**Kick-off: desktop CNC router**

School workshops and small sign makers want a three-axis router that stands on a bench and cuts wood, plastics and thin aluminium. They run the machines themselves and pay for their own repairs, so worn parts must come off with hand tools while the frame stays on the bench. We plan 1,000 a year.

**Cutting**
- Travel of at least 800 mm across, 400 mm front to back and 90 mm in height.
- Stock 80 mm thick must fit under the raised collet on the customer's 18 mm table.
- Feeds of 10 m/min in X and Y, 4.8 m/min in Z.
- Cutting forces of 94 N in X and Y and 198 N upward at the collet. At a standstill it must hold 188 N in Y.
- Profiles in plywood within 0.25 mm.

**It must take**
- A trim router with a 65 mm barrel, up to 3 kg, with its own 120 V cord and two-blade plug.
- The customer's table, held from above by M5 screws: groups of three 25.4 mm apart, repeated every 101.6 mm, ten groups to a row, rows 279.4 mm apart.
- An outside 24 V, 120 W supply and a USB lead.

**Place and handling**
- A bench area of 1,450 x 800 mm must hold everything that moves, under a shelf at 520 mm.
- Two people carry it: 45 kg at most without the table.
- It works in wood dust and chips, for hours at a time.
- One button stops all axes and the router. The spindle must not sink when power goes.

We have milling, turning, sheet metal, welding, finishing and electronics assembly in house. Regular suppliers cover castings, mouldings, extrusions, gears, springs, circuit boards and motion components.

# The design

**What the bench allows**

A moving table with 400 mm of travel under a 400 mm work depth needs 800 mm before any frame is added, which is the whole bench. So the table stands still and a gantry moves over it. The gantry carries an X carriage, and the carriage a Z slide. The cost is mass in motion: an estimated 22 kg goes along Y with a 3 kg router.

**Belts across, a screw down**

An X screw would span about 1,100 mm. With an 8 mm lead, 10 m/min means 1,250 rpm. A screw with a 6 mm core whips at 1.2e8 x 6 / 1,100² = 595 rpm, and even a 13 mm core, at 1,289 rpm, lacks the usual fifth in reserve. A 15 mm toothed belt has no such limit. A 20-tooth pulley of 2 mm pitch gives 40 mm a turn, or 250 rpm at full feed.

A NEMA 23 stepper holds 1.2 N m. On a 6.37 mm pitch radius that is 188 N; I count on half, 94 N, at speed. On X that would only equal the cutting force, with nothing left for the drag of wheels and idlers or for acceleration in a full cut. So X has a longer motor, 76 mm, that holds 1.9 N m at 2.8 A; its driver is set to 2.5 A, for 1.7 N m or 267 N. Half of that, 133 N, leaves 39 N in a full cut: 11 N to speed up the 11 kg on X at 1 m/s², and 28 N for drag. This motor weighs 0.3 kg more and draws more from the 120 W supply.

Y gets a motor on each side. One motor at one end would face 94 N x 1.0 m = 94 N m, which a 92 mm wheelbase turns into about 1 kN at the wheels. With two, the near motor takes 0.91 of the force at the end of X: 85 N of its 94 N when cutting, 170 N of 188 N at the standstill proof.

Z is different because it must not sink. The slide with a 3 kg router weighs about 5.6 kg, or 55 N. A belt would put 55 N x 6.37 mm = 0.35 N m on the motor, far above its detent of about 0.03 N m. A Tr8 screw of 8 mm lead cuts that to 55 x 8 / 2π = 0.07 N m before thread friction. The acetal nut has a slit and a jack screw; set to 0.06 N m of drag, it holds together with the detent. But the nut wears, and the cutter could then sink onto a hand. So the Z motor carries a spring-applied brake of 1 N m, fourteen times those 0.07, which opens only while the Z driver is enabled. It stands 45 mm high on the motor and takes 0.3 A at 24 V through two more wires in the motor's lead. The same screw pushes 396 N at holding torque and 198 N at half, at an assumed efficiency of 0.42.

**Running on the extrusion itself**

Profile rails on X would need a flat seat more than a metre long. Instead, one aluminium 6063-T6 section, 55 x 85 mm with 4 mm walls, serves as both Y rails and the X beam. Two 90 degree ridges are extruded on it, and acetal V-wheels run on them, four to a plate. The lower two of each four sit on eccentrics that take up the play. A worn wheel is a small part that the owner can change.

The beam is 1,155 mm long. As a plain tube its inertia against a Y force is about 512,000 mm⁴, so 94 N at mid-span bends it 94 x 1,155³ / (48 x 69,000 x 512,000) = 0.085 mm. Twist adds about 0.03 mm at the collet with the slide down. That is nearly half of the 0.25 mm allowed, so I keep the section closed: the screw ports open inward.

**The overhanging spindle**

The collet hangs well below the slide's bearings. A force of 188 N there puts 188 x 199 / 63 = 594 N on the lower pair of guide blocks. Here the stroke is short and the seats are small, so two 15 mm profile rails with two blocks each are worth their milling; they are rated at 11.4 kN. Each rail is pushed against two dowels on the 6 mm steel carriage plate.

The router sits in a split aluminium clamp on a separate tram plate. That plate has 6.5 mm holes for M5 screws, so the spindle can be set upright.

**A frame that squares itself**

Three aluminium cross members lie at the table's 279.4 mm pitch and carry its M5 threads. Two dowels at each crossing locate the steel channels under the rails. The rails stand on 42 mm sleeves, which gives the lower wheels room. Their M6 screws pass 7 mm holes, so the gantry itself sets the span before they are tightened.

**Belt pull on a motor shaft**

The belts are set to 170 N, so two spans pull 340 N on each shaft. A bridge on the idlers' screws holds a 688 ball bearing beyond each pulley. By levers from the motor's flange it takes 0.65 of the load on X and 0.74 on Y, if the bridge is stiff. One end of each Y belt is fixed in an anchor; every other belt end sits in a clip with an M5 tension screw.

**Leads, heat and one button**

Every lead that moves with X or Y lies in a drag chain of 38 mm bend radius and is tied at both ends. The controller stands on the right ledge. Its drivers lose an estimated 8.7 W together, through a thermal pad into a 3 mm aluminium plate. Motors, switches, button and outlet have plugs of different sizes, and a shroud keeps a motor's plug out of the button's socket.

The button switches the 24 V to the drivers, to the Z brake and to the controller's 5 V converter. The router plugs into an outlet that opens without its control signal, so the same button stops it.

That button is a mushroom emergency stop, which latches and is turned to release. Its two opening contacts lie in series and are rated 10 A at 24 V DC, against the supply's 5 A. Contact block and plug reach 54 mm behind the end plate. The gantry's side plates reach forward far enough to leave 57 mm there at the front stop; 20 mm less would strike the block. Y gives up 20 mm of travel for it.

**Making 1,000 a year**

Long sections are extruded, sawn, drilled and tapped. Belt clips and anchors are slices of their own extrusions. The flat steel plates are laser cut from S235; the gantry and carriage plates are then drilled, reamed and tapped, because laser holes are too rough for eccentrics and dowels. Supports, tray and the controller's cover are bent sheet. Wheels, wheel spacers and eccentrics are turned. The router clamp and Z motor block are milled from 6061-T6, since castings would still need their seats and bores machined. Motors, guides, belts, pulleys, bearings, chains and the router are bought.

**Assembly and repair**

The carriage is built first and slid onto the beam, then the side plates close its ends. The gantry rolls onto the loose rails from behind with its eccentrics open, and is run from end to end before the rail screws are tightened. A spanner then sets each eccentric, and a key locks the lower Y axles through 12 mm holes in the supports. The Y belts, end plates, router and harness follow. For repair, the belts are slackened at their tension screws, and each belt motor comes off with four screws, its end bearing still on the shaft.

**Check against the brief**

- Travel: met, 896 x 434 x 102 mm between stops.
- Stock: met. The carriage clears an 18 mm table by 112 mm, and 80 mm stock leaves 35 mm for a cutter below the raised collet.
- Feeds: to be tested; torque at speed is an estimate.
- Cutting force: to be tested on all axes, as torque at speed is an estimate. X has 133 N for its 94 N, Y a reserve of about a tenth. At the ends of X that is 9 N on the near motor, for drag alone: speeding up at 1 m/s² as well would take 0.91 x 11 + 11 / 2 = 15.5 N. Y misses that, so before release it needs X's longer motor on each side, which leaves 133 - 85 = 48 N, and the supply's load worked out anew. In Z the slide's weight helps against the 198 N.
- Standstill proof in Y: to be tested. The near motor has the torque, 170 N of 188 N, but the wheels' grip on their ridges under that tilt is unproven.
- Accuracy: to be tested. The beam uses about 0.12 mm; wheels, plates and belts add to it. A full step is 0.2 mm, so fine positions depend on microstepping.
- Router, table, supply and USB: interfaces met, with a 65.03 mm clamp bore, a two-blade 10 A outlet, M5 threads at the table's pitches, and openings for the 24 V plug and USB type B; the 120 W supply is to be tested with all axes energised and the brake open.
- Bench: met, 1,306 mm wide with the controller and 708 mm deep over the whole Y travel.
- Height: met, 506 mm with the Z motor's brake, 14 mm under the shelf.
- Mass: estimated at 36 to 39 kg, to be weighed.
- Spindle holds without power: met by the brake, 1 N m against 0.07 N m, however worn the nut's drag is. How far the slide drops before the brake has closed is to be tested.
- One button: met by the mushroom emergency stop, though the router coasts to a stop.
- Repair with hand tools: to be tested on a first machine. A new belt also needs new crimp sleeves.
- Dust and long hours: to be tested on wheels, lead screw and drivers. The open vents in the controller's cover need a filter against aluminium chips.

Some weak spots stay open. There are no encoders, so lost steps go unnoticed; if test cuts lose any, the motors must get them. Y has only one homing switch, so the machine cannot square its gantry by itself; that takes a second switch on the left side plate, with its own input. The Z screw has no lower bearing, but whips only at 0.36 x 1.2e8 x 5.5 / 225² = 4,693 rpm, against 600 rpm at full feed. The V-wheels run in the open, with no wipers or covers against dust; wipers are to be added to their plates.

design.py (build123d, millimetres) builds the pieces and their assembly, and ends with product, the parts list, where each made piece names the folder of its shop programs. Part 1 of 4:

FILE: design.py
"""Three-axis benchtop CNC router: belts on X and Y, a lead screw on Z, a 65 mm trim router in the slide."""
import math
from functools import cache

from build123d import *


# ---- Screws ----
CLEAR = {3: 3.4, 4: 4.5, 5: 5.5, 6: 6.6}  # clearance holes, ISO 273
CAP_HEAD = {3: (5.5, 3, 2.5), 4: (7, 4, 3), 5: (8.5, 5, 4), 6: (10, 6, 5)}  # ISO 4762: diameter, height, key
BUTTON_HEAD = {3: (5.7, 1.65, 2), 4: (7.6, 2.2, 2.5), 5: (9.5, 2.75, 3), 6: (10.5, 3.3, 4)}  # ISO 7380
LEAD_IN = 0.5  # chamfer of seats and spigots
EDGE_BREAK = 0.3  # cut edges that a hand meets, on pieces too large for the tumbler; left out of the models
DOWEL_PRESS = 0.02  # a dowel's hole is reamed so much under size
CLINCH_HOLE, CLINCH_SHANK, CLINCH_SHANK_L, CLINCH_D, CLINCH_H = 4.2, 4.25, 1.4, 6.35, 1.5  # self-clinching nuts M3
TRIM_T, TRIM_GRIP = 1, 3  # edge trim where leads pass a sheet's edge

# ---- Sheet and plate ----
SHEET, SHEET_R = 2, 2  # supports, tray and brackets: thickness, inner bend radius
THICK, THICK_R = 4, 4  # chain shelf and switch plate
PLATE = 6

# ---- Cross members ----
MEMBER_L, MEMBER_W, MEMBER_H = 1130, 50.8, 25.4
MEMBER_WALL, MEMBER_TOP, MEMBER_LAND, MEMBER_LAND_W = 3, 5, 9, 14  # a land under the top wall takes the threads
MEMBER_PITCH = 279.4
MEMBER_YS = (-MEMBER_PITCH, 0, MEMBER_PITCH)
TABLE_PITCH, TABLE_GROUP, TABLE_GROUPS = 25.4, 101.6, 10  # M5 holes for the table, in threes
TABLE_XS = [(g - (TABLE_GROUPS - 1) / 2) * TABLE_GROUP + k * TABLE_PITCH for g in range(TABLE_GROUPS) for k in (-1, 0, 1)]

# ---- The extrusion of rails and beam: y runs in from the running face, z up from the underside ----
RAIL_W, RAIL_H, RAIL_WALL = 55, 85, 4
RIDGE, RIDGE_TIP = 3, 0.6  # height of the 90 degree V-ridges, radius of their tips
PORT_Y, PORT_Z = 7.5, 9  # screw ports, from the faces
PORTS = [(y, z) for y in (PORT_Y, RAIL_W - PORT_Y) for z in (PORT_Z, RAIL_H - PORT_Z)]
PORT_CORE, PORT_BOSS, PORT_SLIT, PORT_THREAD = 5, 11, 2.5, 15  # open ports, tapped M6 at the ends
TOP_LAND, TOP_LAND_Y, FACE_LAND, FACE_LAND_Z = 6, 24, 7.5, 23  # the walls thicken inside to 1.5 d for M4 on top and M5 in the face
ACCESS_D, RAIL_HOLE = 11, 7  # holes over and for the rail screws; their play lets the rails be set to the gantry's span

# ---- Base ----
WIDTH = 1270
RAIL_L = 2 * MEMBER_PITCH + MEMBER_W
RAIL_IN = 514  # the rails' inner faces, from the middle
RAIL_OUT = RAIL_IN + RAIL_W
RAIL_X = RAIL_IN + RAIL_W / 2
LOCATOR_X = RAIL_IN - CAP_HEAD[6][0] / 2  # screw heads that the supports are pushed against
LEDGE_Z = MEMBER_H + SHEET
BASE_DOWEL_XS, BASE_DOWEL_D, BASE_DOWEL_L, BASE_DOWEL_OUT = (528, 558), 5, 12, 4  # two at each crossing keep the frame square
BASE_SLOT_L, BASE_SLOT_W = 7, 5.1  # for those dowels, in the supports' floors
SLEEVE_L, SLEEVE_D, SLEEVE_HOLE = 42, 16, 16.4  # the rails stand on these; they drop through the supports' top flanges, which hold them upright
KEY_HOLE_Y, KEY_HOLE_D = -140, 12  # a straight key reaches the lower Y axle screws through the supports' webs
SUPPORT_FLANGE = 38
LEDGE_NOTCH_Y, LEDGE_NOTCH_W, LEDGE_NOTCH_L = 123, 14, 21  # lets the router's cord down
RAIL_Z = LEDGE_Z + SLEEVE_L
RAIL_TOP = RAIL_Z + RAIL_H

END_T, END_H, END_W = 5, 166, WIDTH / 2 - RAIL_IN
END_CLIP_W, END_CLIP_H = 51, 25  # the clipped outer corner
END_NOTCH_Z, END_NOTCH = 28.5, 5
REAR_H = 171  # the rear plates also take the tension screws
PLUG_WAY_X, PLUG_WAY_Z, PLUG_WAY_H = 616, 85, 42  # the USB and 24 V plugs go in through this notch
POWER_X, POWER_Z, POWER_HOLE = 590, 60, 22.4
POWER_DEPTH, POWER_TAB, POWER_PLUG_D, POWER_PLUG_L, POWER_PLUG_GRIP = 50, 7, 15, 9, 0.05  # the button's body and tabs, and the plug on them
POWER_BARREL, POWER_BLOCK_W, POWER_BLOCK_H = 16, 30, 40  # its threaded barrel, and the contact block that snaps on behind the plate
POWER_STUD_D, POWER_STUD_L, POWER_BEAD, POWER_BEAD_L, POWER_STUD_PLAY = 12, 8, 0.5, 2, 0.1  # the slit stud on the barrel's end, whose bead holds that block
POWER_COLLAR_D, POWER_HEAD_D, POWER_HEAD_Z, POWER_HEAD_H = 38, 30, 12, 14  # its collar and mushroom
PROBE_XS, PROBE_Z, PROBE_D = (536, 589, 615), 35.5, 5.5  # holes for the touch probe's socket bracket

# ---- V-wheels ----
GAP = 8.5  # between a running face and its plate
BEARING_BORE, BEARING_D, BEARING_W, BEARING_INNER = 5, 16, 5, 8.5  # ball bearing 625
SHIM_D, SHIM_T = 8, 5  # between the inner rings; so far apart, the bearings take the tilt of a stalled axis
WHEEL_D, WHEEL_ROOT, WHEEL_SIDE = 26, 21, 20  # diameters: rim, root of the V, side faces
WHEEL_W, WHEEL_LAND, WHEEL_ROOT_R = 2 * BEARING_W + SHIM_T, 0.5, 0.3
WHEEL_SEAT, WHEEL_RIB = 15.92, 8.7  # press fit for the bearings; bore of the rib between them, which centres the shim
WHEEL_RELIEF_D, WHEEL_RELIEF = 14, 0.5  # the rib touches the outer rings only
WHEEL_PRELOAD = 0.04  # the eccentrics press each tyre so far onto its ridge
WHEEL_LIFT = RIDGE + WHEEL_ROOT / 2 - WHEEL_PRELOAD  # axle above or below the extrusion
SPACER_L = GAP + RIDGE - WHEEL_W / 2
SPACER_D, SPACER_NOSE, SPACER_BORE = 14, 1, 5.1
ECC_AF, ECC_H, ECC_THROW = 12, 3, 0.75  # eccentric nut
ECC_HOLE, ECC_D, ECC_L = 9, 8.95, 5.6  # reamed hole in the plate, spigot

# ---- Belt drives: GT2, 15 mm wide, 20 teeth, 40 mm a turn ----
BELT_W, BELT_T, BELT_PITCH = 15, 1.4, 2  # belts are drawn as plain bands over their teeth
BELT_IN = 19  # belt's middle, in from the running face
BELT_FOLD, BELT_TAIL = 2, 20  # thickness where the end is doubled back with its teeth meshed; length of that
CRIMP_T, CRIMP_L, CRIMP_OFF = 0.5, 7, 6  # the sleeve that keeps those teeth meshed; its distance from the clip
BELT_LIFT = CRIMP_T + BELT_FOLD - BELT_T  # the taut run, above the extrusion
PULLEY_TEETH, PULLEY_OD, PULLEY_FLANGE, PULLEY_FACE, PULLEY_HUB = 20, 12.22, 18, 16, 8
PULLEY_GROOVE_W, PULLEY_GROOVE_H, FLANGE_T = 1.2, 0.75, 1
IDLER_D, IDLER_FLANGE, IDLER_L, IDLER_SLEEVE = 15, 17, 19, 7
IDLER_OFF = PULLEY_OD / 2 + BELT_T + IDLER_D / 2  # idlers to each side of the pulley
# The belts are set to 170 N. Near an end the short span takes 0.9 of the pull, so it stays taut up to 188 N: a Y motor's hold, and more than X's 133 N at speed.
IDLER_PRESS = 0.1  # that tension presses the belt on the idlers: they are drawn so far into it
BIGHT_TOE = 5  # the belt leaves the run half so far past an idler's lowest line
IDLER_LIFT = BELT_LIFT + BELT_T + IDLER_D / 2 - IDLER_PRESS
IDLER_SPACER = GAP + BELT_IN - IDLER_L / 2
CLIP_W, CLIP_L, CLIP_H, CLIP_BODY, CLIP_NOSE = 20, 20, 10, 11, 2  # tension clips
CLIP_BAR, CLIP_SLOT, CLIP_SLOT_W = 5, 3, 16
CLIP_Z, CLIP_TAKE_UP = CRIMP_T + BELT_T, 3  # underside above the extrusion; room left to tighten the belt
CLIP_SCREW_Z = CLIP_Z + CLIP_H / 2
ANCHOR_W, ANCHOR_L, ANCHOR_H, ANCHOR_HEEL = 31, 18, 6, 12.5  # at the front of the Y belts
ANCHOR_IN, ANCHOR_SCREW, ANCHOR_PITCH = 40, 8, 9  # heel in from the running face; screws from the heel; their pitch
ANCHOR_Y, ANCHOR_BAR = RAIL_L / 2 - 1.5 - ANCHOR_L / 2, (ANCHOR_L - CLIP_SLOT) / 2
# A bridge on the idlers' screws holds a ball bearing 688 beyond each pulley, which takes two thirds of the belt's 340 N off the motor
END_BEARING_D, END_BEARING_W, END_BEARING_INNER = 16, 5, 10.6
BRIDGE_T, BRIDGE_W, BRIDGE_FOOT, BRIDGE_R, BRIDGE_BORE = 6, 24, 11, 2, 16.01
BRIDGE_SEAT, BRIDGE_LIP_D = 5.2, 14  # the seat's depth, and the opening in the lip that keeps the outer ring in it

# ---- NEMA 23 steppers ----
MOTOR_S, MOTOR_L, MOTOR_P, MOTOR_HOLE, MOTOR_PILOT, MOTOR_PILOT_H = 56.4, 56, 47.14, 5.1, 38.1, 1.6
MOTOR_FRONT, MOTOR_REAR, MOTOR_CORNER, MOTOR_HEAD_ROOM = 5, 11, 4, 4.8
MOTOR_LEAD = 5.5  # the socket's middle lies so far before the rear end
X_MOTOR_L = 76  # a longer motor, as X has only one
BRAKE_D, BRAKE_H = 54, 45  # on the Z motor's rear end
SHAFT_D, SHAFT_L, SHAFT_FLAT, SHAFT_FLAT_L = 8, 48, 0.5, 42
PILOT_BORE = 38.2
MOTOR_HOLES = [(u * MOTOR_P / 2, v * MOTOR_P / 2) for u in (-1, 1) for v in (-1, 1)]

# ---- Gantry: its y sizes count from the beam's face ----
BEAM_Y, BEAM_Z = 253, 186
BEAM_TOP = BEAM_Z + RAIL_H
SIDE_X = RAIL_OUT + GAP  # the side plates' inner faces
BEAM_L = 2 * SIDE_X
SIDE_FRONT, SIDE_REAR = -126, 50  # the edges that meet the end plates; the front one leaves 57 for the button's contact block and plug
SIDE_OUTLINE = [(-69, 43), (SIDE_REAR, 43), (SIDE_REAR, 176), (59, 184), (59, 274), (30, 274), (24, 286), (12, 286), (6, 274), (-6, 274),
                (-62, 238), (-88, 186), (SIDE_FRONT, 130), (SIDE_FRONT, 100), (-69, 82)]  # y, z; the lower front corner clears the button
Y_MOTOR_Y, Y_MOTOR_Z = -31, 196
Y_UPPER_WHEELS, Y_LOWER_WHEELS = (-77, 15), (-55, 31)
POST_X, POST_ZS, POST_D, POST_L = 528, (204, 253), 10, 20  # X stops
TRAY_L, TRAY_FRONT, TRAY_REAR, TRAY_CORNER = 1134, 31, 104, 28
TRAY_LIP = 14  # turned down along the rear edge
TRAY_Z = BEAM_TOP + SHEET
TRAY_SCREW_Y, TRAY_SCREW_PITCH = 38, 280.5
TRAY_SCREW_XS = [k * TRAY_SCREW_PITCH for k in range(-2, 3)]
TRAY_HOLE_X, TRAY_HOLE_Y, TRAY_HOLE_D = 524, 66, 5  # for cable ties
P_CLIP_XS, P_CLIP_Z, P_CLIP_T, P_CLIP_W, P_CLIP_OFF = (-480, -240, 0, 240, 480), 226, 1.2, 10, 10  # along the beam's back

# ---- Inductive homing switches ----
SWITCH_S, SWITCH_L, SWITCH_HOLES = 18, 36, (18, 29)  # section, length, holes from the sensing end
SWITCH_GAP = 1.5  # to its target at the hard stop
X_SWITCH_X, X_SWITCH_Z = POST_X - POST_D / 2 + SWITCH_GAP, 226
LEAD_HOLE, LEAD_HOLE_Z = 14, 234  # in the right side plate; its lead goes through with the plug on
BUSH_BORE, BUSH_HEAD, BUSH_T, BUSH_SLIT = 11.5, 16, 1, 2.5  # slit snap bush in that hole
Y_SWITCH_Y, Y_SWITCH_Z = SIDE_REAR - SWITCH_GAP, 100
Z_SWITCH_SPACER, Z_SWITCH_SET = 6, 1  # behind the Z switch's plate; how far its slots let it be set each way

# ---- Drag chains and their ends ----
CHAIN_W, CHAIN_WALL, CHAIN_FLOOR, CHAIN_L = 26, 2, 4, 38  # CHAIN_L: from the eye to the tail
CHAIN_EYE_Z, CHAIN_EYE_R, CHAIN_EYE_D, CHAIN_TAIL_H = 9, 8, 5.5, 8
CHAIN_HOLES = (18, 30)  # behind the eye
CHAIN_R, LINK_PITCH, LINK_T, LINK_BAR = 38, 25, 1.5, 10  # bend radius; the links' pitch, walls and crossbars
TIE_AT, TIE_W, TIE_T, TIE_HALF = 24, 2.5, 1, 9.7  # a cable tie through each end's floor takes the pull off the plugs
Y_LANE_X, Y_FIXED_EYE, Y_MOVING_EYE = 622, -26, -7
X_LANE_FRONT, X_LANE_REAR = 59, 89  # motor leads, router's cord
TRAY_EYE_RIGHT, TRAY_EYE_LEFT, SHELF_EYE = 528, -500, 68
BRACKET_Z, BRACKET_W, BRACKET_H, BRACKET_SCREW_Z, BRACKET_PITCH = 130, 38, 24, 145, 22  # under the Y motors; its screws pass 5.5 over the controller
BRACKET_Y = Y_MOVING_EYE + sum(CHAIN_HOLES) / 2

# ---- X carriage ----
CARRIAGE_W, CARRIAGE_Z, CARRIAGE_TOP = 150, 156, 393
CARRIAGE_BACK = BEAM_Y - GAP
CARRIAGE_FRONT = CARRIAGE_BACK - PLATE
X_UPPER_WHEEL, X_LOWER_WHEEL = 62, 64
X_MOTOR_Z, X_MOTOR_SPACER = 326, 50
STANDOFF_AF, STANDOFF_STUD, STANDOFF_THREAD = 8, 6, 10  # the X motor's posts
SPARE_X, SPARE_Z = 68, 214  # screws in two spare threads
SHELF_Z, SHELF_W, SHELF_TAB_W, SHELF_TAB_H, SHELF_EAR = 379, 124, 18, 32, 14
SHELF_SCREW_X, SHELF_SCREW_Z = 68, 355
CORD_CLIP_X, CORD_CLIP_Y = 50, 26  # on the shelf

# ---- Z axis: profile rails of size 15, screw Tr8 x 8 ----
GUIDE_X, GUIDE_Z, GUIDE_TOP = 47, 157, 390
GUIDE_W, GUIDE_H, GUIDE_WAIST, GUIDE_PITCH, GUIDE_CBORE, GUIDE_SINK = 15, 15, 11, 60, 7.5, 5.3
GUIDE_MID = (GUIDE_Z + GUIDE_TOP) / 2
GUIDE_SCREW_ZS = [GUIDE_MID + (k - 1.5) * GUIDE_PITCH for k in range(4)]
GUIDE_SEAT, GUIDE_SEAT_XS = 0.3, (34.5, 55.5)  # milled flat and left bare
GUIDE_DOWEL_D, GUIDE_DOWEL_L, GUIDE_DOWEL_OUT = 4, 8, 3  # each rail is pushed against two, reamed in the same set-up
GUIDE_DOWELS = [(s * (GUIDE_X - GUIDE_W / 2 - GUIDE_DOWEL_D / 2), z) for s in (-1, 1) for z in (GUIDE_SCREW_ZS[0], GUIDE_SCREW_ZS[-1])]
GUIDE_Y = CARRIAGE_FRONT + GUIDE_SEAT
BLOCK_W, BLOCK_H, BLOCK_GAP, BLOCK_L, BLOCK_STEEL, BLOCK_P, BLOCK_THREAD = 34, 28, 4.3, 61.4, 39.4, 26, 5
WIPER_SCREW_D, WIPER_SCREW_Y, WIPER_SCREW_Z = 4.5, 12, 13
BLOCK_ZS = (292, 355)
BLOCK_HOLES = [(u * BLOCK_P / 2, v * BLOCK_P / 2) for u in (-1, 1) for v in (-1, 1)]
SLIDE_W, SLIDE_Z, SLIDE_TOP = 130, 230, 386
SLIDE_BACK = GUIDE_Y - BLOCK_H
SLIDE_FRONT = SLIDE_BACK - PLATE
SLIDE_SCREWS = [(s * GUIDE_X + u, z + v) for s in (-1, 1) for z in BLOCK_ZS for u, v in BLOCK_HOLES]
SCREW_D, SCREW_LEAD, SCREW_L, SCREW_OFF = 8, 8, 225, 6  # SCREW_OFF: its axis behind the slide
SCREW_Y = SLIDE_BACK + SCREW_OFF
NUT_W, NUT_T, NUT_H, NUT_Z, NUT_PITCH = 34, 13, 30, 292, 20
NUT_LEAF, NUT_SLIT, JACK_X, JACK_L = 6, 2, -11, 12  # a jack screw spreads the slit over the nut's lower leaf
Z_POST_Z = 173  # the nut lands on this post
MOUNT_T, MOUNT_SCREW_HOLE = 12, 12  # Z motor block
MOUNT_LEG_W, MOUNT_LEG_T, MOUNT_LEG_H, MOUNT_PITCH, MOUNT_SCREW_Z = 38, 14, 31, 22, 370
MOUNT_LUG_X, MOUNT_LUG_W, MOUNT_LUG_H = 22, 10, 4  # the slide's upper stops
Z_MOTOR_Z = CARRIAGE_TOP + MOUNT_T
Z_SWITCH_X, Z_SWITCH_Y = MOTOR_S / 2 + Z_SWITCH_SPACER + THICK, SLIDE_FRONT + PLATE / 2  # it looks down on the slide plate's top edge
Z_SWITCH_Z = CARRIAGE_TOP - MOUNT_LUG_H + SWITCH_GAP
TRAM_W, TRAM_H, TRAM_X, TRAM_ZS, TRAM_PLAY = 126, 42, 55, (239, 263), 6.5  # its oversize holes let the spindle be set upright
TRAM_FRONT = SLIDE_FRONT - PLATE

# ---- Clamp and trim router ----
ROUTER_D, CLAMP_BACK = 65, 48.5
ROUTER_Y = TRAM_FRONT - CLAMP_BACK
CLAMP_Z, CLAMP_H, CLAMP_W, CLAMP_NOSE, CLAMP_NOSE_W, CLAMP_SHOULDER, CLAMP_SLIT = 233, 43, 98, 45, 42, 17, 2.5
CLAMP_BORE = 65.03  # the pinch screws close it on the 65 mm barrel
CLAMP_SCREW_X, CLAMP_THREAD, CLAMP_HEAD_HOLE = 24, 16, 13
PINCH_Y, PINCH_ZS, PINCH_SEAT, PINCH_CBORE = 38.5, (10, 33), 13, 10
ROUTER_Z = 198  # the barrel's lower edge; the router's heights count from here
ROUTER_CONE_D, ROUTER_CONE_H, ROUTER_NECK, ROUTER_BAND, ROUTER_JOINT, ROUTER_TOP = 42, 17, 80, 96, 105, 154
HEAD_LEFT, HEAD_RIGHT, HEAD_HALF, HEAD_LEFT_HALF, HEAD_RIGHT_HALF, HEAD_CORNER = 40, 47, 38, 33, 24, 13
HEAD_CROWN_R, HEAD_EDGE_R = 300, 4
HEAD_SEAM_Z, HEAD_SEAM = 137, 0.6  # under the top cover
HEAD_VENTS, HEAD_VENT_PITCH, HEAD_VENT_W, HEAD_VENT_Z, HEAD_VENT_IN = 7, 7, 2, 142, 4  # air inlets in the cover's front and rear edges
BRUSH_CAP_D, BRUSH_CAP_Z = 16, 120
DIAL_D, DIAL_T, DIAL_Z, SLIDER_Z = 20, 5, 144, 121  # speed dial and switch, at the left
NECK_VENTS, NECK_VENT_TURN, NECK_VENT_L, NECK_VENT_W, NECK_VENT_Z = 3, 28, 12, 2, 84  # under the head, at the front and the rear
STUB_X, STUB_D, STUB_Z = 62, 24, 131  # where the cord leaves
SPINDLE_D, COLLET_AF, COLLET_H, COLLET_Z, COLLET_BORE = 14, 20, 16, -42, 6.35

# ---- Controller ----
BOX_X, BOX_FRONT, BOX_REAR, BOX_Z, BOX_TOP, BOX_DEPTH = 615, 33, 258, 29, 120.5, 51
COVER_T, COVER_R, COVER_FLANGE, COVER_FLANGE_H = 1.2, 1.2, 19, 48
COVER_RELIEF, COVER_GAP = COVER_T + COVER_R + 1.5, 0.3  # at the pan's corners; between its sides and the plate
BACK_T, BACK_R, BACK_FOOT, BACK_EAR, BACK_EAR_Z, BACK_CORNER = 3, 3, 36, 21, 52, 16  # the aluminium plate, which is the heat sink
BOX_Y = (BOX_FRONT + BOX_REAR) / 2
BOX_L = BOX_REAR - BOX_FRONT
EAR_SCREW_Y, EAR_SCREW_Z = BOX_L / 2 + 12, 78
FOOT_SCREW_X, FOOT_PITCH = BOX_X - 19, 170
NOTCH_W, NOTCH_H, NOTCH_R = 36, 23, 5  # where the leads leave the cover
VENT_L, VENT_W, VENT_PITCH, VENTS = 40, 3, 8, 14  # in the outer face
BOARD_L, BOARD_W, BOARD_T, BOARD_R, BOARD_LIFT, BOARD_HOLE = 210, 66, 1.6, 2, 3, 3.2
BOARD_Y, BOARD_Z = 151, 83
BOARD_X = BOX_X + BOARD_LIFT
BOARD_HOLES = [(u, v) for u in (-100, -28, 28, 100) for v in (-28, 28)]
SOCKET_V = -25  # places on the board: u toward the rear, v up
MOTOR_US, POWER_U, SWITCH_US = (-42, -14, 14, 46), 70, (-86, -73, -60)
DRIVER_V, PAD_L, PAD_W, PAD_T = 0, 104, 16, 3.5  # the thermal pad is squeezed to the spacers' height
USB_V, JACK_V = 13, -9
OUTLET_U, OUTLET_V = -96, -10
POWER_SOCKET = (4, 3.96, 15.8, 8.5, 3.2, 1.1, 15)  # JST VH: poles, pitch, length, width, base, pin, height when plugged
Z_SOCKET = (6, 3.96, 23.8, 8.5, 3.2, 1.1, 15)  # JST VH, with two poles for the Z motor's brake
BUTTON_SOCKET = (3, 3.96, 11.8, 8.5, 3.2, 1.1, 15)  # JST VH in a shroud, which a motor's plug is too long to enter
SHROUD_L, SHROUD_W, SHROUD_H, SHROUD_PLAY = 13.8, 9.7, 9.7, 0.1
SHROUD_PEG, SHROUD_PEG_D, SHROUD_PEG_HOLE = (-5.46, 3.4), 1.3, 1.45  # it fits the board one way round only
SIGNAL_SOCKET = (3, 2.5, 9.9, 5.8, 2.0, 0.6, 10)  # JST XH
OUTLET_SOCKET = (2, 2.5, 7.4, 5.8, 2.0, 0.6, 10)  # JST XH
POWER_PIN_HOLE, SIGNAL_PIN_HOLE, PIN_TAIL = 1.7, 0.95, 1.5  # the pins are clipped so far under the board
MOTOR_CABLE, SWITCH_CABLE, BUTTON_CABLE, CORD = 5, 3, 6, 6.5

# ---- The router's switched outlet lies on the floor under the left ledge
RELAY_W, RELAY_L, RELAY_H, RELAY_Y, RELAY_OFF = 60, 95, 22, 205, 17  # RELAY_OFF: its middle beside the socket's
PLUG_W, PLUG_L, PLUG_H, BLADE_PITCH, BLADE_L, BLADE_W, BLADE_T = 24, 30, 16, 12.7, 16, 6.4, 1.5  # NEMA 1-15

Y_RANGE = [-RAIL_L / 2 - BEAM_Y - SIDE_FRONT, RAIL_L / 2 - BEAM_Y - SIDE_REAR]
X_TRAVEL = POST_X - POST_D / 2 - CARRIAGE_W / 2
Z_RANGE = [Z_POST_Z + POST_D / 2 - NUT_Z + NUT_H / 2, CARRIAGE_TOP - MOUNT_LUG_H - SLIDE_TOP]

SIDES = (-1, 1)
EAST, WEST, BACK, FRONT, UP, DOWN = (1, 0, 0), (-1, 0, 0), (0, 1, 0), (0, -1, 0), (0, 0, 1), (0, 0, -1)
LOW = (Align.CENTER, Align.CENTER, Align.MIN)
HIGH = (Align.CENTER, Align.CENTER, Align.MAX)


def bent(points, thickness, radius):
    """The section of a sheet with square bends. The points run along its outer face, and it turns left at each."""
    outer = [Vector(p) for p in points]
    inward = [Vector(a.Y - b.Y, b.X - a.X).normalized() * thickness for a, b in zip(outer, outer[1:])]
    inner = [p + before + after for p, before, after in zip(outer, [Vector(), *inward], [*inward, Vector()])]
    with BuildSketch(mode=Mode.PRIVATE) as section:
        Polygon(*[(p.X, p.Y) for p in outer + inner[::-1]], align=None)
        for corners, r in ((inner, radius), (outer, radius + thickness)):
            fillet([section.vertices().sort_by_distance(p)[0] for p in corners[1:-1]], r)
    return section.sketch


# ======== Base ========

def member_section():
    with BuildSketch(mode=Mode.PRIVATE) as section:
        with Locations((0, MEMBER_H / 2)):
            RectangleRounded(MEMBER_W, MEMBER_H, 0.8)
        with Locations((0, (MEMBER_H - MEMBER_TOP + MEMBER_WALL) / 2)):
            RectangleRounded(MEMBER_W - 2 * MEMBER_WALL, MEMBER_H - MEMBER_TOP - MEMBER_WALL, 2, mode=Mode.SUBTRACT)
        with Locations((0, MEMBER_H - MEMBER_LAND / 2)):
            RectangleRounded(MEMBER_LAND_W, MEMBER_LAND, 2)
    return section.sketch


MEMBER_M6_XS = [s * x for s in SIDES for x in (LOCATOR_X, RAIL_X)]
MEMBER_DOWEL_XS = [s * x for s in SIDES for x in BASE_DOWEL_XS]


def make_cross_member():
    with BuildPart() as member:
        extrude(Plane.YZ * member_section(), amount=MEMBER_L / 2, both=True)
        with Locations(*[(x, 0, MEMBER_H) for x in TABLE_XS]):
            Hole(5 / 2, MEMBER_LAND + 1)
        with Locations(*[(x, 0, MEMBER_H) for x in MEMBER_M6_XS]):
            Hole(6 / 2, MEMBER_LAND + 1)
        with Locations(*[(x, 0, MEMBER_H) for x in MEMBER_DOWEL_XS]):
            CounterSinkHole((BASE_DOWEL_D - DOWEL_PRESS) / 2, BASE_DOWEL_D / 2 + LEAD_IN, MEMBER_LAND + 1, counter_sink_angle=90)
    return member.part


@cache
def rail_section():
    """A hollow section with two V-ridges at its running face and an open screw port in each corner."""
    with BuildSketch(mode=Mode.PRIVATE) as room:
        with Locations((RAIL_W / 2, RAIL_H / 2)):
            Rectangle(RAIL_W - 2 * RAIL_WALL, RAIL_H - 2 * RAIL_WALL)
        for y, z in PORTS:
            dy, dz = math.copysign(1, RAIL_W / 2 - y), math.copysign(1, RAIL_H / 2 - z)
            with Locations((y - dy * PORT_BOSS / 2, z - dz * PORT_BOSS / 2)):
                RectangleRounded(2 * PORT_BOSS, 2 * PORT_BOSS, PORT_BOSS / 2, mode=Mode.SUBTRACT)
        with Locations((TOP_LAND_Y, RAIL_H)):
            RectangleRounded(RAIL_W - TOP_LAND_Y, 2 * TOP_LAND, 1, align=(Align.MIN, Align.CENTER), mode=Mode.SUBTRACT)
        with Locations((0, 0), (0, RAIL_H)):
            RectangleRounded(2 * FACE_LAND, 2 * FACE_LAND_Z, 1, mode=Mode.SUBTRACT)
        for y, z in PORTS:
            with Locations(Location((y, z), math.degrees(math.atan2(math.copysign(1, RAIL_H / 2 - z), math.copysign(1, RAIL_W / 2 - y))))):
                Circle(PORT_CORE / 2)
                Rectangle(PORT_BOSS / 2 + 1, PORT_SLIT, align=(Align.MIN, Align.CENTER))
    with BuildSketch(mode=Mode.PRIVATE) as section:
        Polygon((0, 0), (RIDGE, -RIDGE), (2 * RIDGE, 0), (RAIL_W, 0), (RAIL_W, RAIL_H), (2 * RIDGE, RAIL_H), (RIDGE, RAIL_H + RIDGE), (0, RAIL_H), align=None)
        fillet([v for v in section.vertices() if v.X in (RIDGE, RAIL_W)], RIDGE_TIP)
        add(room.sketch, mode=Mode.SUBTRACT)
    return section.sketch


def extrusion(length):
    """A length of that section along x, with its ports tapped at both ends."""
    with BuildPart(mode=Mode.PRIVATE) as bar:
        extrude(Plane.YZ * rail_section(), amount=length / 2, both=True)
        with Locations(*[Location((s * length / 2, y, z), (0, 90 * s, 0)) for s in SIDES for y, z in PORTS]):
            Hole(6 / 2, PORT_THREAD)
    return bar.part


ANCHOR_HOLES = [(s * ANCHOR_Y + k * ANCHOR_PITCH / 2, ANCHOR_IN - ANCHOR_SCREW) for s in SIDES for k in SIDES]  # at both ends, so one rail serves either side


def make_y_rail():
    with BuildPart() as rail:
        add(extrusion(RAIL_L))
        with Locations(*[(x, RAIL_W / 2, RAIL_H) for x in MEMBER_YS]):
            Hole(ACCESS_D / 2, TOP_LAND + 1)
        with Locations(*[(x, RAIL_W / 2, RAIL_WALL + 1) for x in MEMBER_YS]):
            Hole(RAIL_HOLE / 2, RAIL_WALL + 1)
        with Locations(*[(x, y, RAIL_H) for x, y in ANCHOR_HOLES]):
            Hole(4 / 2, TOP_LAND + 1)
    return rail.part


def support_nuts(side):
    """Clinch nuts in a support's floor: the chain end, and on the right the controller's foot."""
    holes = [(Y_LANE_X, Y_FIXED_EYE + h) for h in CHAIN_HOLES] + [(FOOT_SCREW_X, BOX_Y + k * FOOT_PITCH / 2) for k in SIDES if side > 0]
    return [(side * (x - RAIL_IN), y) for x, y in holes]


def support(side):
    """A steel channel that runs under a Y rail's whole length; its floor runs out as the cable ledge."""
    high = RAIL_Z - MEMBER_H
    with BuildPart(mode=Mode.PRIVATE) as channel:
        extrude(Plane.XZ * bent([(SUPPORT_FLANGE, high), (0, high), (0, 0), (END_W, 0)], SHEET, SHEET_R), amount=RAIL_L / 2, both=True)
        if side < 0:
            mirror(about=Plane.YZ, mode=Mode.REPLACE)
        with Locations(*[(side * RAIL_W / 2, y, high) for y in MEMBER_YS]):
            Hole(SLEEVE_HOLE / 2, SHEET)
        with Locations(*[(side * RAIL_W / 2, y, SHEET) for y in MEMBER_YS]):
            Hole(RAIL_HOLE / 2, SHEET)
        with BuildSketch():
            with Locations(*[(side * (x - RAIL_IN), y) for x in BASE_DOWEL_XS for y in MEMBER_YS]):
                SlotOverall(BASE_SLOT_L, BASE_SLOT_W)
        extrude(amount=SHEET, mode=Mode.SUBTRACT)
        with Locations(*[Location((0, KEY_HOLE_Y + y - Y_LOWER_WHEELS[0], RAIL_Z - WHEEL_LIFT - MEMBER_H), (0, -90 * side, 0)) for y in Y_LOWER_WHEELS]):
            Hole(KEY_HOLE_D / 2, SHEET)
        with Locations(*[(x, y, SHEET) for x, y in support_nuts(side)]):
            Hole(CLINCH_HOLE / 2, SHEET)
        if side < 0:
            with BuildSketch():
                with Locations((-END_W, LEDGE_NOTCH_Y)):
                    SlotOverall(2 * LEDGE_NOTCH_L, LEDGE_NOTCH_W)
            extrude(amount=SHEET, mode=Mode.SUBTRACT)
    return channel.part


def make_left_support():
    return support(-1)


def make_right_support():
    return support(1)


def end_plate(high, *holes, plug_way=False):
    """x runs outward from the rail's inner face, y up from the floor."""
    with BuildPart(mode=Mode.PRIVATE) as plate:
        with BuildSketch() as outline:
            Polygon((0, 0), (END_W, 0), (END_W, END_H - END_CLIP_H), (END_W - END_CLIP_W, high), (0, high), align=None)
            if plug_way:
                with Locations((END_W, PLUG_WAY_Z)):
                    Rectangle(WIDTH - 2 * PLUG_WAY_X, PLUG_WAY_H, mode=Mode.SUBTRACT)
            fillet(outline.vertices(), 2)
            with Locations((0, END_NOTCH_Z)):
                SlotOverall(END_NOTCH + 2, END_NOTCH, mode=Mode.SUBTRACT)
            with Locations(*[(RAIL_W - y, RAIL_Z + z) for y, z in PORTS]):
                Circle(CLEAR[6] / 2, mode=Mode.SUBTRACT)
            for x, y, d in holes:
                with Locations((x - RAIL_IN, y)):
                    Circle(d / 2, mode=Mode.SUBTRACT)
        extrude(amount=END_T)
    return plate.part


def make_front_plate():
    return end_plate(END_H)


def make_button_plate():
    return end_plate(END_H, (POWER_X, POWER_Z, POWER_HOLE), *[(x, PROBE_Z, PROBE_D) for x in PROBE_XS])


def make_rear_plate():
    return end_plate(REAR_H, (RAIL_OUT - BELT_IN, RAIL_TOP + CLIP_SCREW_Z, CLEAR[5]), plug_way=True)


# ======== Wheels and belts ========

def make_v_wheel():
    half, groove, rib = WHEEL_W / 2, (WHEEL_D - WHEEL_ROOT) / 2, SHIM_T / 2 - WHEEL_RELIEF
    with BuildPart() as wheel:
        with BuildSketch(Plane.XZ) as section:
            Polygon((WHEEL_RIB / 2, 0), (WHEEL_ROOT / 2, 0), (WHEEL_D / 2, groove), (WHEEL_D / 2, groove + WHEEL_LAND), (WHEEL_SIDE / 2, half), (WHEEL_SEAT / 2 + LEAD_IN, half),
                    (WHEEL_SEAT / 2, half - LEAD_IN), (WHEEL_SEAT / 2, SHIM_T / 2), (WHEEL_RELIEF_D / 2, SHIM_T / 2), (WHEEL_RELIEF_D / 2, rib), (WHEEL_RIB / 2, rib), align=None)
            mirror(about=Plane.XZ)
            fillet(section.vertices().sort_by_distance((WHEEL_ROOT / 2, 0, 0))[0], WHEEL_ROOT_R)
        revolve(axis=Axis.Z)
    return wheel.part


def make_wheel_spacer():
    """Its wide foot bridges the eccentric's hole; its nose touches the bearing's inner ring only."""
    with BuildPart() as spacer:
        Cylinder(SPACER_D / 2, SPACER_L - SPACER_NOSE, align=LOW)
        chamfer(spacer.edges().group_by(Axis.Z)[-1], LEAD_IN)
        Cylinder(SHIM_D / 2, SPACER_L, align=LOW)
        Hole(SPACER_BORE / 2)
    return spacer.part


def make_eccentric():
    with BuildPart() as nut:
        Cylinder(ECC_D / 2, ECC_L, align=HIGH)
        chamfer(nut.edges().group_by(Axis.Z)[0], LEAD_IN)
        with BuildSketch():
            RegularPolygon(ECC_AF / 2, 6, major_radius=False)
        extrude(amount=ECC_H)
        with Locations((ECC_THROW, 0, ECC_H)):
            Hole(5 / 2)
    return nut.part


def clip_section():
    with BuildSketch(mode=Mode.PRIVATE) as section:
        Polygon((0, 0), (CLIP_L, 0), (CLIP_L, CLIP_H), (CLIP_L - CLIP_BODY, CLIP_H), (CLIP_L - CLIP_BODY, CLIP_NOSE), (0, CLIP_NOSE), align=None)
        fillet(section.vertices(), 0.8)
    return section.sketch


def make_belt_clip():
    """The belt goes over its bar, down through the slot and back under itself. The screw that draws it toward the plate lies only 4 above the bar."""
    with BuildPart() as clip:
        extrude(Plane.YZ * clip_section(), amount=CLIP_W / 2, both=True)
        with BuildSketch():
            with Locations((0, CLIP_BAR + CLIP_SLOT / 2)):
                RectangleRounded(CLIP_SLOT_W, CLIP_SLOT, 1)
        extrude(amount=CLIP_NOSE + 1, mode=Mode.SUBTRACT)
        with Locations(Location((0, CLIP_L, CLIP_H / 2), (-90, 0, 0))):
            Hole(5 / 2, CLIP_BODY + 1)
    return clip.part


def make_belt_sleeve():
    """Crimped round a belt's doubled end. Origin: its underside, at the end toward the clip."""
    with BuildPart() as sleeve:
        with BuildSketch(Plane.XZ):
            with Locations((0, CRIMP_T + BELT_FOLD / 2)):
                RectangleRounded(BELT_W + 2 * CRIMP_T, BELT_FOLD + 2 * CRIMP_T, CRIMP_T)
                Rectangle(BELT_W, BELT_FOLD, mode=Mode.SUBTRACT)
        extrude(amount=CRIMP_L)
    return sleeve.part


def anchor_section():
    with BuildSketch(mode=Mode.PRIVATE) as section:
        Polygon((0, 0), (ANCHOR_HEEL, 0), (ANCHOR_HEEL, CLIP_Z), (ANCHOR_W, CLIP_Z), (ANCHOR_W, ANCHOR_H), (0, ANCHOR_H), align=None)
        fillet(section.vertices().group_by(Axis.Y)[-1], 1)
    return section.sketch


def make_belt_anchor():
    """Its heel is screwed to the rail. The belt goes over the toe, down through the slot and back under itself, tooth in tooth."""
    with BuildPart() as anchor:
        extrude(Plane.YZ * anchor_section(), amount=ANCHOR_L / 2, both=True)
        with Locations(*[(k * ANCHOR_PITCH / 2, ANCHOR_SCREW, ANCHOR_H) for k in SIDES]):
            Hole(CLEAR[4] / 2)
        with BuildSketch():
            with Locations((0, ANCHOR_IN - BELT_IN)):
                RectangleRounded(CLIP_SLOT, CLIP_SLOT_W, 1)
        extrude(amount=ANCHOR_H, mode=Mode.SUBTRACT)
    return anchor.part


def belt(*ends):
    """The run of an open belt along x, doubled back round a bar at each end. An end: the bar's near edge, its width and its thickness."""
    run = BELT_LIFT + BELT_T
    with BuildPart(mode=Mode.PRIVATE) as band:
        with BuildSketch(Plane.XZ):
            with Locations((ends[0][0], BELT_LIFT)):
                Rectangle(ends[1][0] - ends[0][0], BELT_T, align=Align.MIN)
            for s, (x, bar, thick) in zip(SIDES, ends):
                top = CLIP_Z + thick + BELT_T
                fold = [(-BELT_TAIL, CRIMP_T), (bar + 0.4, CRIMP_T), (bar + BELT_T, CRIMP_T + 1), (bar + BELT_T, top - 1), (bar + 0.4, top), (-0.6, top), (-CRIMP_OFF, run), (-BELT_TAIL, run)]
                Polygon(*[(x + s * u, v) for u, v in fold][::s], align=None)
                with Locations((x + s * bar / 2, CLIP_Z + thick / 2)):
                    Rectangle(bar, thick, mode=Mode.SUBTRACT)
        extrude(amount=BELT_W / 2, both=True)
    return band.part


Y_CLIP, X_CLIP, Y_ANCHOR = RAIL_L / 2 - CLIP_TAKE_UP - CLIP_L, SIDE_X - CLIP_TAKE_UP - CLIP_L, ANCHOR_L / 2 - ANCHOR_Y


def make_y_belt():
    return belt((Y_ANCHOR, ANCHOR_BAR, ANCHOR_H - CLIP_Z), (Y_CLIP, CLIP_BAR, CLIP_NOSE))


def make_x_belt():
    return belt((-X_CLIP, CLIP_BAR, CLIP_NOSE), (X_CLIP, CLIP_BAR, CLIP_NOSE))


def make_belt_bight(rise):
    """The part of a belt that travels with the motor: under one idler, over the pulley, under the other.
    Bight and run are one open belt; the run is drawn straight through, so that the bight can travel along it"""
    low = IDLER_D / 2 - IDLER_PRESS
    high, outer = rise - BELT_LIFT - BELT_T, PULLEY_OD / 2 + BELT_T
    idlers = [(s * IDLER_OFF, low) for s in SIDES]
    with BuildPart() as bight:
        with BuildSketch():
            with Locations(*idlers):
                Circle(IDLER_D / 2 + BELT_T)
            Rectangle(2 * IDLER_OFF - BIGHT_TOE, low, align=(Align.CENTER, Align.MIN), mode=Mode.INTERSECT)
            with Locations((0, low)):
                Rectangle(2 * outer, high - low, align=(Align.CENTER, Align.MIN))
                Rectangle(PULLEY_OD, high - low, align=(Align.CENTER, Align.MIN), mode=Mode.SUBTRACT)
            with BuildSketch():
                with Locations((0, high)):
                    Circle(outer)
                    Rectangle(2 * outer, outer, align=(Align.CENTER, Align.MIN), mode=Mode.INTERSECT)
                    Circle(PULLEY_OD / 2, mode=Mode.SUBTRACT)
            with Locations(*idlers):
                Circle(IDLER_D / 2, mode=Mode.SUBTRACT)
        extrude(amount=BELT_W / 2, both=True)
    return bight.part


Y_BRIDGE_DROP, X_BRIDGE_DROP = Y_MOTOR_Z - RAIL_TOP - IDLER_LIFT, X_MOTOR_Z - BEAM_TOP - IDLER_LIFT


def bridge(drop):
    """Holds the bearing beyond a pulley, a slip fit in a seat whose lip shuts it in. Its holes' play lets it centre itself on the shaft.
    Origin: on the shaft's axis, z toward the pulley; the idlers' screws lie drop below"""
    with BuildPart(mode=Mode.PRIVATE) as plate:
        with BuildSketch() as outline:
            Circle(BRIDGE_W / 2)
            Rectangle(BRIDGE_W, drop, align=(Align.CENTER, Align.MAX))
            with Locations((0, -drop)):
                SlotCenterToCenter(2 * IDLER_OFF, BRIDGE_FOOT)
            fillet([outline.vertices().sort_by_distance((s * BRIDGE_W / 2, BRIDGE_FOOT / 2 - drop, 0))[0] for s in SIDES], BRIDGE_R)
        extrude(amount=BRIDGE_T)
        with Locations((0, 0, BRIDGE_T)):
            CounterSinkHole(BRIDGE_BORE / 2, BRIDGE_BORE / 2 + LEAD_IN, depth=BRIDGE_SEAT, counter_sink_angle=90)
            Hole(BRIDGE_LIP_D / 2)
        with Locations(*[(s * IDLER_OFF, -drop, BRIDGE_T) for s in SIDES]):
            Hole(CLEAR[5] / 2)
    return plate.part


def make_y_bridge():
    return bridge(Y_BRIDGE_DROP)


def make_x_bridge():
    return bridge(X_BRIDGE_DROP)


# ======== Gantry ========

BEAM_FACE_HOLES = {5: [(s * POST_X, z - BEAM_Z) for s in SIDES for z in POST_ZS], 3: [(X_SWITCH_X + h, X_SWITCH_Z - BEAM_Z) for h in SWITCH_HOLES]}
BEAM_BACK_HOLES = [(x, P_CLIP_Z - BEAM_Z) for x in P_CLIP_XS]


def make_x_beam():
    with BuildPart() as beam:
        add(extrusion(BEAM_L))
        with Locations(*[(x, TRAY_SCREW_Y, RAIL_H) for x in TRAY_SCREW_XS]):
            Hole(4 / 2, TOP_LAND + 1)
        for d, holes in BEAM_FACE_HOLES.items():
            with Locations(*[Location((x, 0, z), (90, 0, 0)) for x, z in holes]):
                Hole(d / 2, FACE_LAND + 1)
        with Locations(*[Location((x, RAIL_W, z), (-90, 0, 0)) for x, z in BEAM_BACK_HOLES]):
            Hole(4 / 2, RAIL_WALL + 1)
    return beam.part


def side_holes(side):
    """A side plate's machined holes, by diameter. The origin is the motor's axis, and z points outward."""
    holes = {5: [(Y_MOTOR_Y + u, Y_MOTOR_Z + v) for u, v in MOTOR_HOLES] + [(y, RAIL_TOP + WHEEL_LIFT) for y in Y_UPPER_WHEELS]
                + [(Y_MOTOR_Y + s * IDLER_OFF, RAIL_TOP + IDLER_LIFT) for s in SIDES],
             4: [(BRACKET_Y + s * BRACKET_PITCH / 2, BRACKET_SCREW_Z) for s in SIDES],
             3: [(Y_SWITCH_Y - h, Y_SWITCH_Z) for h in SWITCH_HOLES if side > 0],
             CLEAR[5]: [(BELT_IN, BEAM_TOP + CLIP_SCREW_Z)],
             ECC_HOLE: [(y - ECC_THROW, RAIL_Z - WHEEL_LIFT) for y in Y_LOWER_WHEELS],
             PILOT_BORE: [(Y_MOTOR_Y, Y_MOTOR_Z)]}
    return {d: on_side(side, points) for d, points in holes.items() if points}


def on_side(side, points):
    return [(side * (y - Y_MOTOR_Y), z - Y_MOTOR_Z) for y, z in points]


def side_plate(side):
    with BuildPart(mode=Mode.PRIVATE) as plate:
        with BuildSketch() as outline:
            Polygon(*on_side(side, SIDE_OUTLINE)[::side], align=None)
            fillet(outline.vertices(), 4)
            with Locations(*on_side(side, [(y, BEAM_Z + z) for y, z in PORTS])):
                Circle(CLEAR[6] / 2, mode=Mode.SUBTRACT)
            if side > 0:
                with Locations(*on_side(side, [(-SWITCH_S / 2, LEAD_HOLE_Z)])):
                    Circle(LEAD_HOLE / 2, mode=Mode.SUBTRACT)
        extrude(amount=PLATE)
        for d, points in side_holes(side).items():
            with Locations(*[(x, y, PLATE) for x, y in points]):
                if d in (ECC_HOLE, PILOT_BORE):
                    CounterSinkHole(d / 2, d / 2 + LEAD_IN, counter_sink_angle=90)
                else:
                    Hole(d / 2)
    return plate.part


def make_left_side_plate():
    return side_plate(-1)


def make_right_side_plate():
    return side_plate(1)


TRAY_NUTS = [(TRAY_EYE_RIGHT + h, X_LANE_FRONT) for h in CHAIN_HOLES] + [(TRAY_EYE_LEFT - h, X_LANE_REAR) for h in CHAIN_HOLES]


def make_tray():
    """Carries the X leads behind the beam. y counts from the beam's face, z from the tray's top."""
    lip, end = TRAY_L / 2 - TRAY_CORNER, TRAY_REAR - SHEET - SHEET_R
    with BuildPart() as tray:
        extrude(Plane.YZ * bent([(TRAY_REAR, -TRAY_LIP), (TRAY_REAR, 0), (TRAY_FRONT, 0)], SHEET, SHEET_R), amount=lip, both=True)
        with BuildSketch():
            Polygon((-TRAY_L / 2, TRAY_FRONT), (TRAY_L / 2, TRAY_FRONT), (TRAY_L / 2, TRAY_REAR - TRAY_CORNER), (lip, end - 1), (-lip, end - 1), (-TRAY_L / 2, TRAY_REAR - TRAY_CORNER), align=None)
        extrude(amount=-SHEET)
        with Locations(*[(x, TRAY_SCREW_Y) for x in TRAY_SCREW_XS]):
            Hole(CLEAR[4] / 2)
        with Locations(*[(s * TRAY_HOLE_X, TRAY_HOLE_Y) for s in SIDES]):
            Hole(TRAY_HOLE_D / 2)
        with Locations(*TRAY_NUTS):
            Hole(CLINCH_HOLE / 2)
    return tray.part


BRACKET_NUTS = [(Y_LANE_X - SIDE_X - PLATE, k * (CHAIN_HOLES[1] - CHAIN_HOLES[0]) / 2) for k in SIDES]


def make_chain_bracket():
    """Holds a Y chain's moving end under the motor"""
    with BuildPart() as bracket:
        extrude(Plane.XZ * bent([(0, BRACKET_H), (0, 0), (WIDTH / 2 - SIDE_X - PLATE, 0)], SHEET, SHEET_R), amount=BRACKET_W / 2, both=True)
        with Locations(*[Location((SHEET, k * BRACKET_PITCH / 2, BRACKET_SCREW_Z - BRACKET_Z + SHEET), (0, 90, 0)) for k in SIDES]):
            Hole(CLEAR[4] / 2, SHEET)
        with Locations(*[(x, y, SHEET) for x, y in BRACKET_NUTS]):
            Hole(CLINCH_HOLE / 2)
    return bracket.part


# ======== X carriage and Z axis ========

def from_foot(foot, holes):
    return {d: [(x, z - foot) for x, z in points] for d, points in holes.items()}


GUIDE_DOWEL_HOLE = GUIDE_DOWEL_D - DOWEL_PRESS
CARRIAGE_HOLES = from_foot(CARRIAGE_Z, {
    5: [(u, X_MOTOR_Z + v) for u, v in MOTOR_HOLES] + [(s * X_UPPER_WHEEL, BEAM_TOP + WHEEL_LIFT) for s in SIDES] + [(s * IDLER_OFF, BEAM_TOP + IDLER_LIFT) for s in SIDES] + [(0, Z_POST_Z)],
    4: [(s * GUIDE_X, z) for s in SIDES for z in GUIDE_SCREW_ZS] + [(s * SPARE_X, SPARE_Z) for s in SIDES],
    CLEAR[4]: [(s * SHELF_SCREW_X, SHELF_SCREW_Z) for s in SIDES],
    CLEAR[5]: [(s * MOUNT_PITCH / 2, MOUNT_SCREW_Z) for s in SIDES],
    GUIDE_DOWEL_HOLE: GUIDE_DOWELS,
    ECC_HOLE: [(s * (X_LOWER_WHEEL - ECC_THROW), BEAM_Z - WHEEL_LIFT) for s in SIDES]})
SLIDE_HOLES = from_foot(SLIDE_Z, {
    5: [(s * TRAM_X, z) for s in SIDES for z in TRAM_ZS],
    CLEAR[4]: SLIDE_SCREWS,
    CLEAR[5]: [(s * NUT_PITCH / 2, NUT_Z) for s in SIDES]})
CLAMP_SCREWS = [(s * CLAMP_SCREW_X, CLAMP_Z + CLAMP_H / 2) for s in SIDES]


def upright_plate(wide, high, holes):
    """A steel plate that stands across the machine: origin at the middle of its foot, z toward the front."""
    with BuildPart(mode=Mode.PRIVATE) as plate:
        with BuildSketch():
            RectangleRounded(wide, high, 3, align=(Align.CENTER, Align.MIN))
        extrude(amount=PLATE)
        for d, points in holes.items():
            with Locations(*[(x, y, PLATE) for x, y in points]):
                if d in (ECC_HOLE, GUIDE_DOWEL_HOLE):
                    CounterSinkHole(d / 2, d / 2 + LEAD_IN, counter_sink_angle=90)
                else:
                    Hole(d / 2)
    return plate.part


def make_carriage_plate():
    high, (inner, outer) = CARRIAGE_TOP - CARRIAGE_Z, GUIDE_SEAT_XS
    with BuildPart() as plate:
        add(upright_plate(CARRIAGE_W, high, CARRIAGE_HOLES))
        with Locations(*[(s * (inner + outer) / 2, high / 2, PLATE) for s in SIDES]):
            Box(outer - inner, high, GUIDE_SEAT, align=HIGH, mode=Mode.SUBTRACT)
    return plate.part


def make_slide_plate():
    return upright_plate(SLIDE_W, SLIDE_TOP - SLIDE_Z, SLIDE_HOLES | from_foot(SLIDE_Z, {CLAMP_HEAD_HOLE: CLAMP_SCREWS}))


def make_tram_plate():
    return upright_plate(TRAM_W, TRAM_H, from_foot(SLIDE_Z, {TRAM_PLAY: [(s * TRAM_X, z) for s in SIDES for z in TRAM_ZS], CLEAR[6]: CLAMP_SCREWS}))


SHELF_THREADS = [(s * (SHELF_EYE - h), GAP + lane) for s, lane in ((-1, X_LANE_FRONT), (1, X_LANE_REAR)) for h in CHAIN_HOLES]


def make_chain_shelf():
    """Hangs by two tabs behind the carriage plate and holds both X chains' moving ends. y counts from the plate's back, z from the shelf's top."""
    half, edge = SHELF_W / 2, CARRIAGE_W / 2
    short, deep = (GAP + lane + CHAIN_W / 2 for lane in (X_LANE_FRONT, X_LANE_REAR))
    start = THICK + THICK_R
    with BuildPart() as shelf:
        with BuildSketch():
            Polygon((-edge, start + 2), (edge, start + 2), (edge, SHELF_EAR), (half, SHELF_EAR + 6), (half, deep), (0, deep), (short - deep + 10, short), (-half, short), (-half, SHELF_EAR + 6), (-edge, SHELF_EAR), align=None)
        extrude(amount=-THICK)
        for s in SIDES:
            tab = bent([(start + 2, 0), (0, 0), (0, -SHELF_TAB_H)], THICK, THICK_R)
            extrude(Plane.YZ.offset(s * (edge - SHELF_TAB_W / 2)) * tab, amount=SHELF_TAB_W / 2, both=True)
        with Locations(*[Location((s * SHELF_SCREW_X, 0, SHELF_SCREW_Z - SHELF_Z), (90, 0, 0)) for s in SIDES]):
            Hole(4 / 2, THICK)
        with Locations(*SHELF_THREADS):
            Hole(3 / 2)
        with Locations((CORD_CLIP_X, CORD_CLIP_Y)):
            Hole(4 / 2)
    return shelf.part


MOUNT_LEG_Y = CARRIAGE_FRONT - SCREW_Y - MOUNT_LEG_T / 2

MOUNT_LUG_Y = -SCREW_OFF - PLATE / 2
MOUNT_SWITCH_HOLES = [(y, -MOUNT_T / 2) for y in (5, 15)]
MOUNT_SWITCH_THREAD, MOUNT_RECESS = 8, 2


def make_motor_block():
    """Sits on the carriage plate's top edge and is screwed to it through its leg. Origin: the Z motor's flange."""
    with BuildPart() as block:
        with BuildSketch():
            RectangleRounded(MOTOR_S, MOTOR_S, 3)
        extrude(amount=-MOUNT_T)
        with BuildSketch(Plane.XY.offset(-MOUNT_T)):
            with Locations((0, MOUNT_LEG_Y)):
                RectangleRounded(MOUNT_LEG_W, MOUNT_LEG_T, 2)
        extrude(amount=-MOUNT_LEG_H)
        with BuildSketch(Plane.XY.offset(-MOUNT_T)):
            with Locations(*[(s * MOUNT_LUG_X, MOUNT_LUG_Y) for s in SIDES]):
                RectangleRounded(MOUNT_LUG_W, PLATE, 2)
        extrude(amount=-MOUNT_LUG_H)
        Hole(PILOT_BORE / 2, MOUNT_RECESS)
        chamfer(block.faces().sort_by(Axis.Z)[-1].inner_wires()[0].edges(), LEAD_IN)
        Hole(MOUNT_SCREW_HOLE / 2)
        with Locations(*MOTOR_HOLES):
            Hole(5 / 2)
        with Locations(*[Location((s * MOUNT_PITCH / 2, MOUNT_LEG_Y + MOUNT_LEG_T / 2, MOUNT_SCREW_Z - Z_MOTOR_Z), (-90, 0, 0)) for s in SIDES]):
            Hole(5 / 2, MOUNT_LEG_T)
        with Locations(*[Location((MOTOR_S / 2, y, z), (0, 90, 0)) for y, z in MOUNT_SWITCH_HOLES]):
            Hole(3 / 2, MOUNT_SWITCH_THREAD)
            Hole(2.5 / 2, MOUNT_SWITCH_THREAD + 2)
    return block.part


SWITCH_PLATE_THREADS = [(Z_SWITCH_Y - SCREW_Y, Z_SWITCH_Z + h - Z_MOTOR_Z) for h in SWITCH_HOLES]


def make_switch_plate():
    """Stands off the motor block's side and holds the Z switch upright. x is the block's y, and y its z"""
    (x, top), (rear, mid) = SWITCH_PLATE_THREADS[-1], MOUNT_SWITCH_HOLES[-1]
    edge, foot = 6, 7
    with BuildPart() as plate:
        with BuildSketch() as outline:
            Polygon((x - edge, mid - foot), (rear + edge, mid - foot), (rear + edge, mid + foot), (x + edge, mid + foot), (x + edge, top + edge), (x - edge, top + edge), align=None)
            fillet(outline.vertices(), 2)
            with Locations(*MOUNT_SWITCH_HOLES):
                SlotCenterToCenter(2 * Z_SWITCH_SET, CLEAR[3], rotation=90, mode=Mode.SUBTRACT)
        extrude(amount=THICK)
        with Locations(*[(u, v, THICK) for u, v in SWITCH_PLATE_THREADS]):
            Hole(3 / 2)
    return plate.part


def clamp_outline():
    half, nose = CLAMP_W / 2, CLAMP_NOSE_W / 2
    with BuildSketch(mode=Mode.PRIVATE) as outline:
        Polygon((-nose, -CLAMP_NOSE), (nose, -CLAMP_NOSE), (half, -CLAMP_SHOULDER), (half, CLAMP_BACK), (-half, CLAMP_BACK), (-half, -CLAMP_SHOULDER), align=None)
        fillet(outline.vertices(), 2)
    return outline.sketch


def make_router_clamp():
    """Origin: the router's axis at the clamp's underside."""
    with BuildPart() as clamp:
        extrude(clamp_outline(), amount=CLAMP_H)
        with Locations((0, 0, CLAMP_H)):
            CounterSinkHole(CLAMP_BORE / 2, CLAMP_BORE / 2 + 2 * LEAD_IN, counter_sink_angle=90)
        with Locations(*[Location((s * CLAMP_SCREW_X, CLAMP_BACK, CLAMP_H / 2), (-90, 0, 0)) for s in SIDES]):
            Hole(6 / 2, CLAMP_THREAD)
            Hole(5 / 2, CLAMP_THREAD + 3)
        with Locations(*[Location((CLAMP_W / 2, -PINCH_Y, z), (0, 90, 0)) for z in PINCH_ZS]):
            CounterBoreHole(CLEAR[5] / 2, PINCH_CBORE / 2, CLAMP_W / 2 - PINCH_SEAT, CLAMP_W / 2)
            Hole(5 / 2, CLAMP_W / 2 + PINCH_SEAT + 1)
            Hole(4.2 / 2, CLAMP_W / 2 + PINCH_SEAT + 4)
        Box(CLAMP_SLIT, CLAMP_NOSE, CLAMP_H, align=(Align.CENTER, Align.MAX, Align.MIN), mode=Mode.SUBTRACT)
    return clamp.part


# ======== Controller ========

BACK_STANDOFFS = [(BOARD_Y + u - BOX_Y, BOARD_Z + v - LEDGE_Z) for u, v in BOARD_HOLES]
BACK_THREADS = [(s * EAR_SCREW_Y, EAR_SCREW_Z - LEDGE_Z) for s in SIDES]


def make_controller_plate():
    """Stands on the right ledge; the drivers' heat goes into it. Origin: under the middle of the face that carries the board."""
    high, half, ear = BOX_TOP - LEDGE_Z, BOX_L / 2, BOX_L / 2 + BACK_EAR
    with BuildPart() as plate:
        extrude(Plane.XZ * bent([(-BACK_FOOT, 0), (0, 0), (0, high)], BACK_T, BACK_R), amount=half, both=True)
        with BuildSketch(Plane.YZ):
            Polygon((half, BACK_EAR_Z - LEDGE_Z), (ear, BACK_EAR_Z - LEDGE_Z), (ear, high - BACK_CORNER), (half, high), align=None)
            mirror(about=Plane.YZ)
        extrude(amount=-BACK_T)
        with Locations(*[(FOOT_SCREW_X - BOX_X, k * FOOT_PITCH / 2, BACK_T) for k in SIDES]):
            Hole(CLEAR[3] / 2, BACK_T)
        with Locations(*[Location((0, y, z), (0, 90, 0)) for y, z in BACK_THREADS]):
            Hole(3 / 2, BACK_T)
        with Locations(*[Location((0, y, z), (0, 90, 0)) for y, z in BACK_STANDOFFS]):
            Hole(CLINCH_HOLE / 2, BACK_T)
    return plate.part
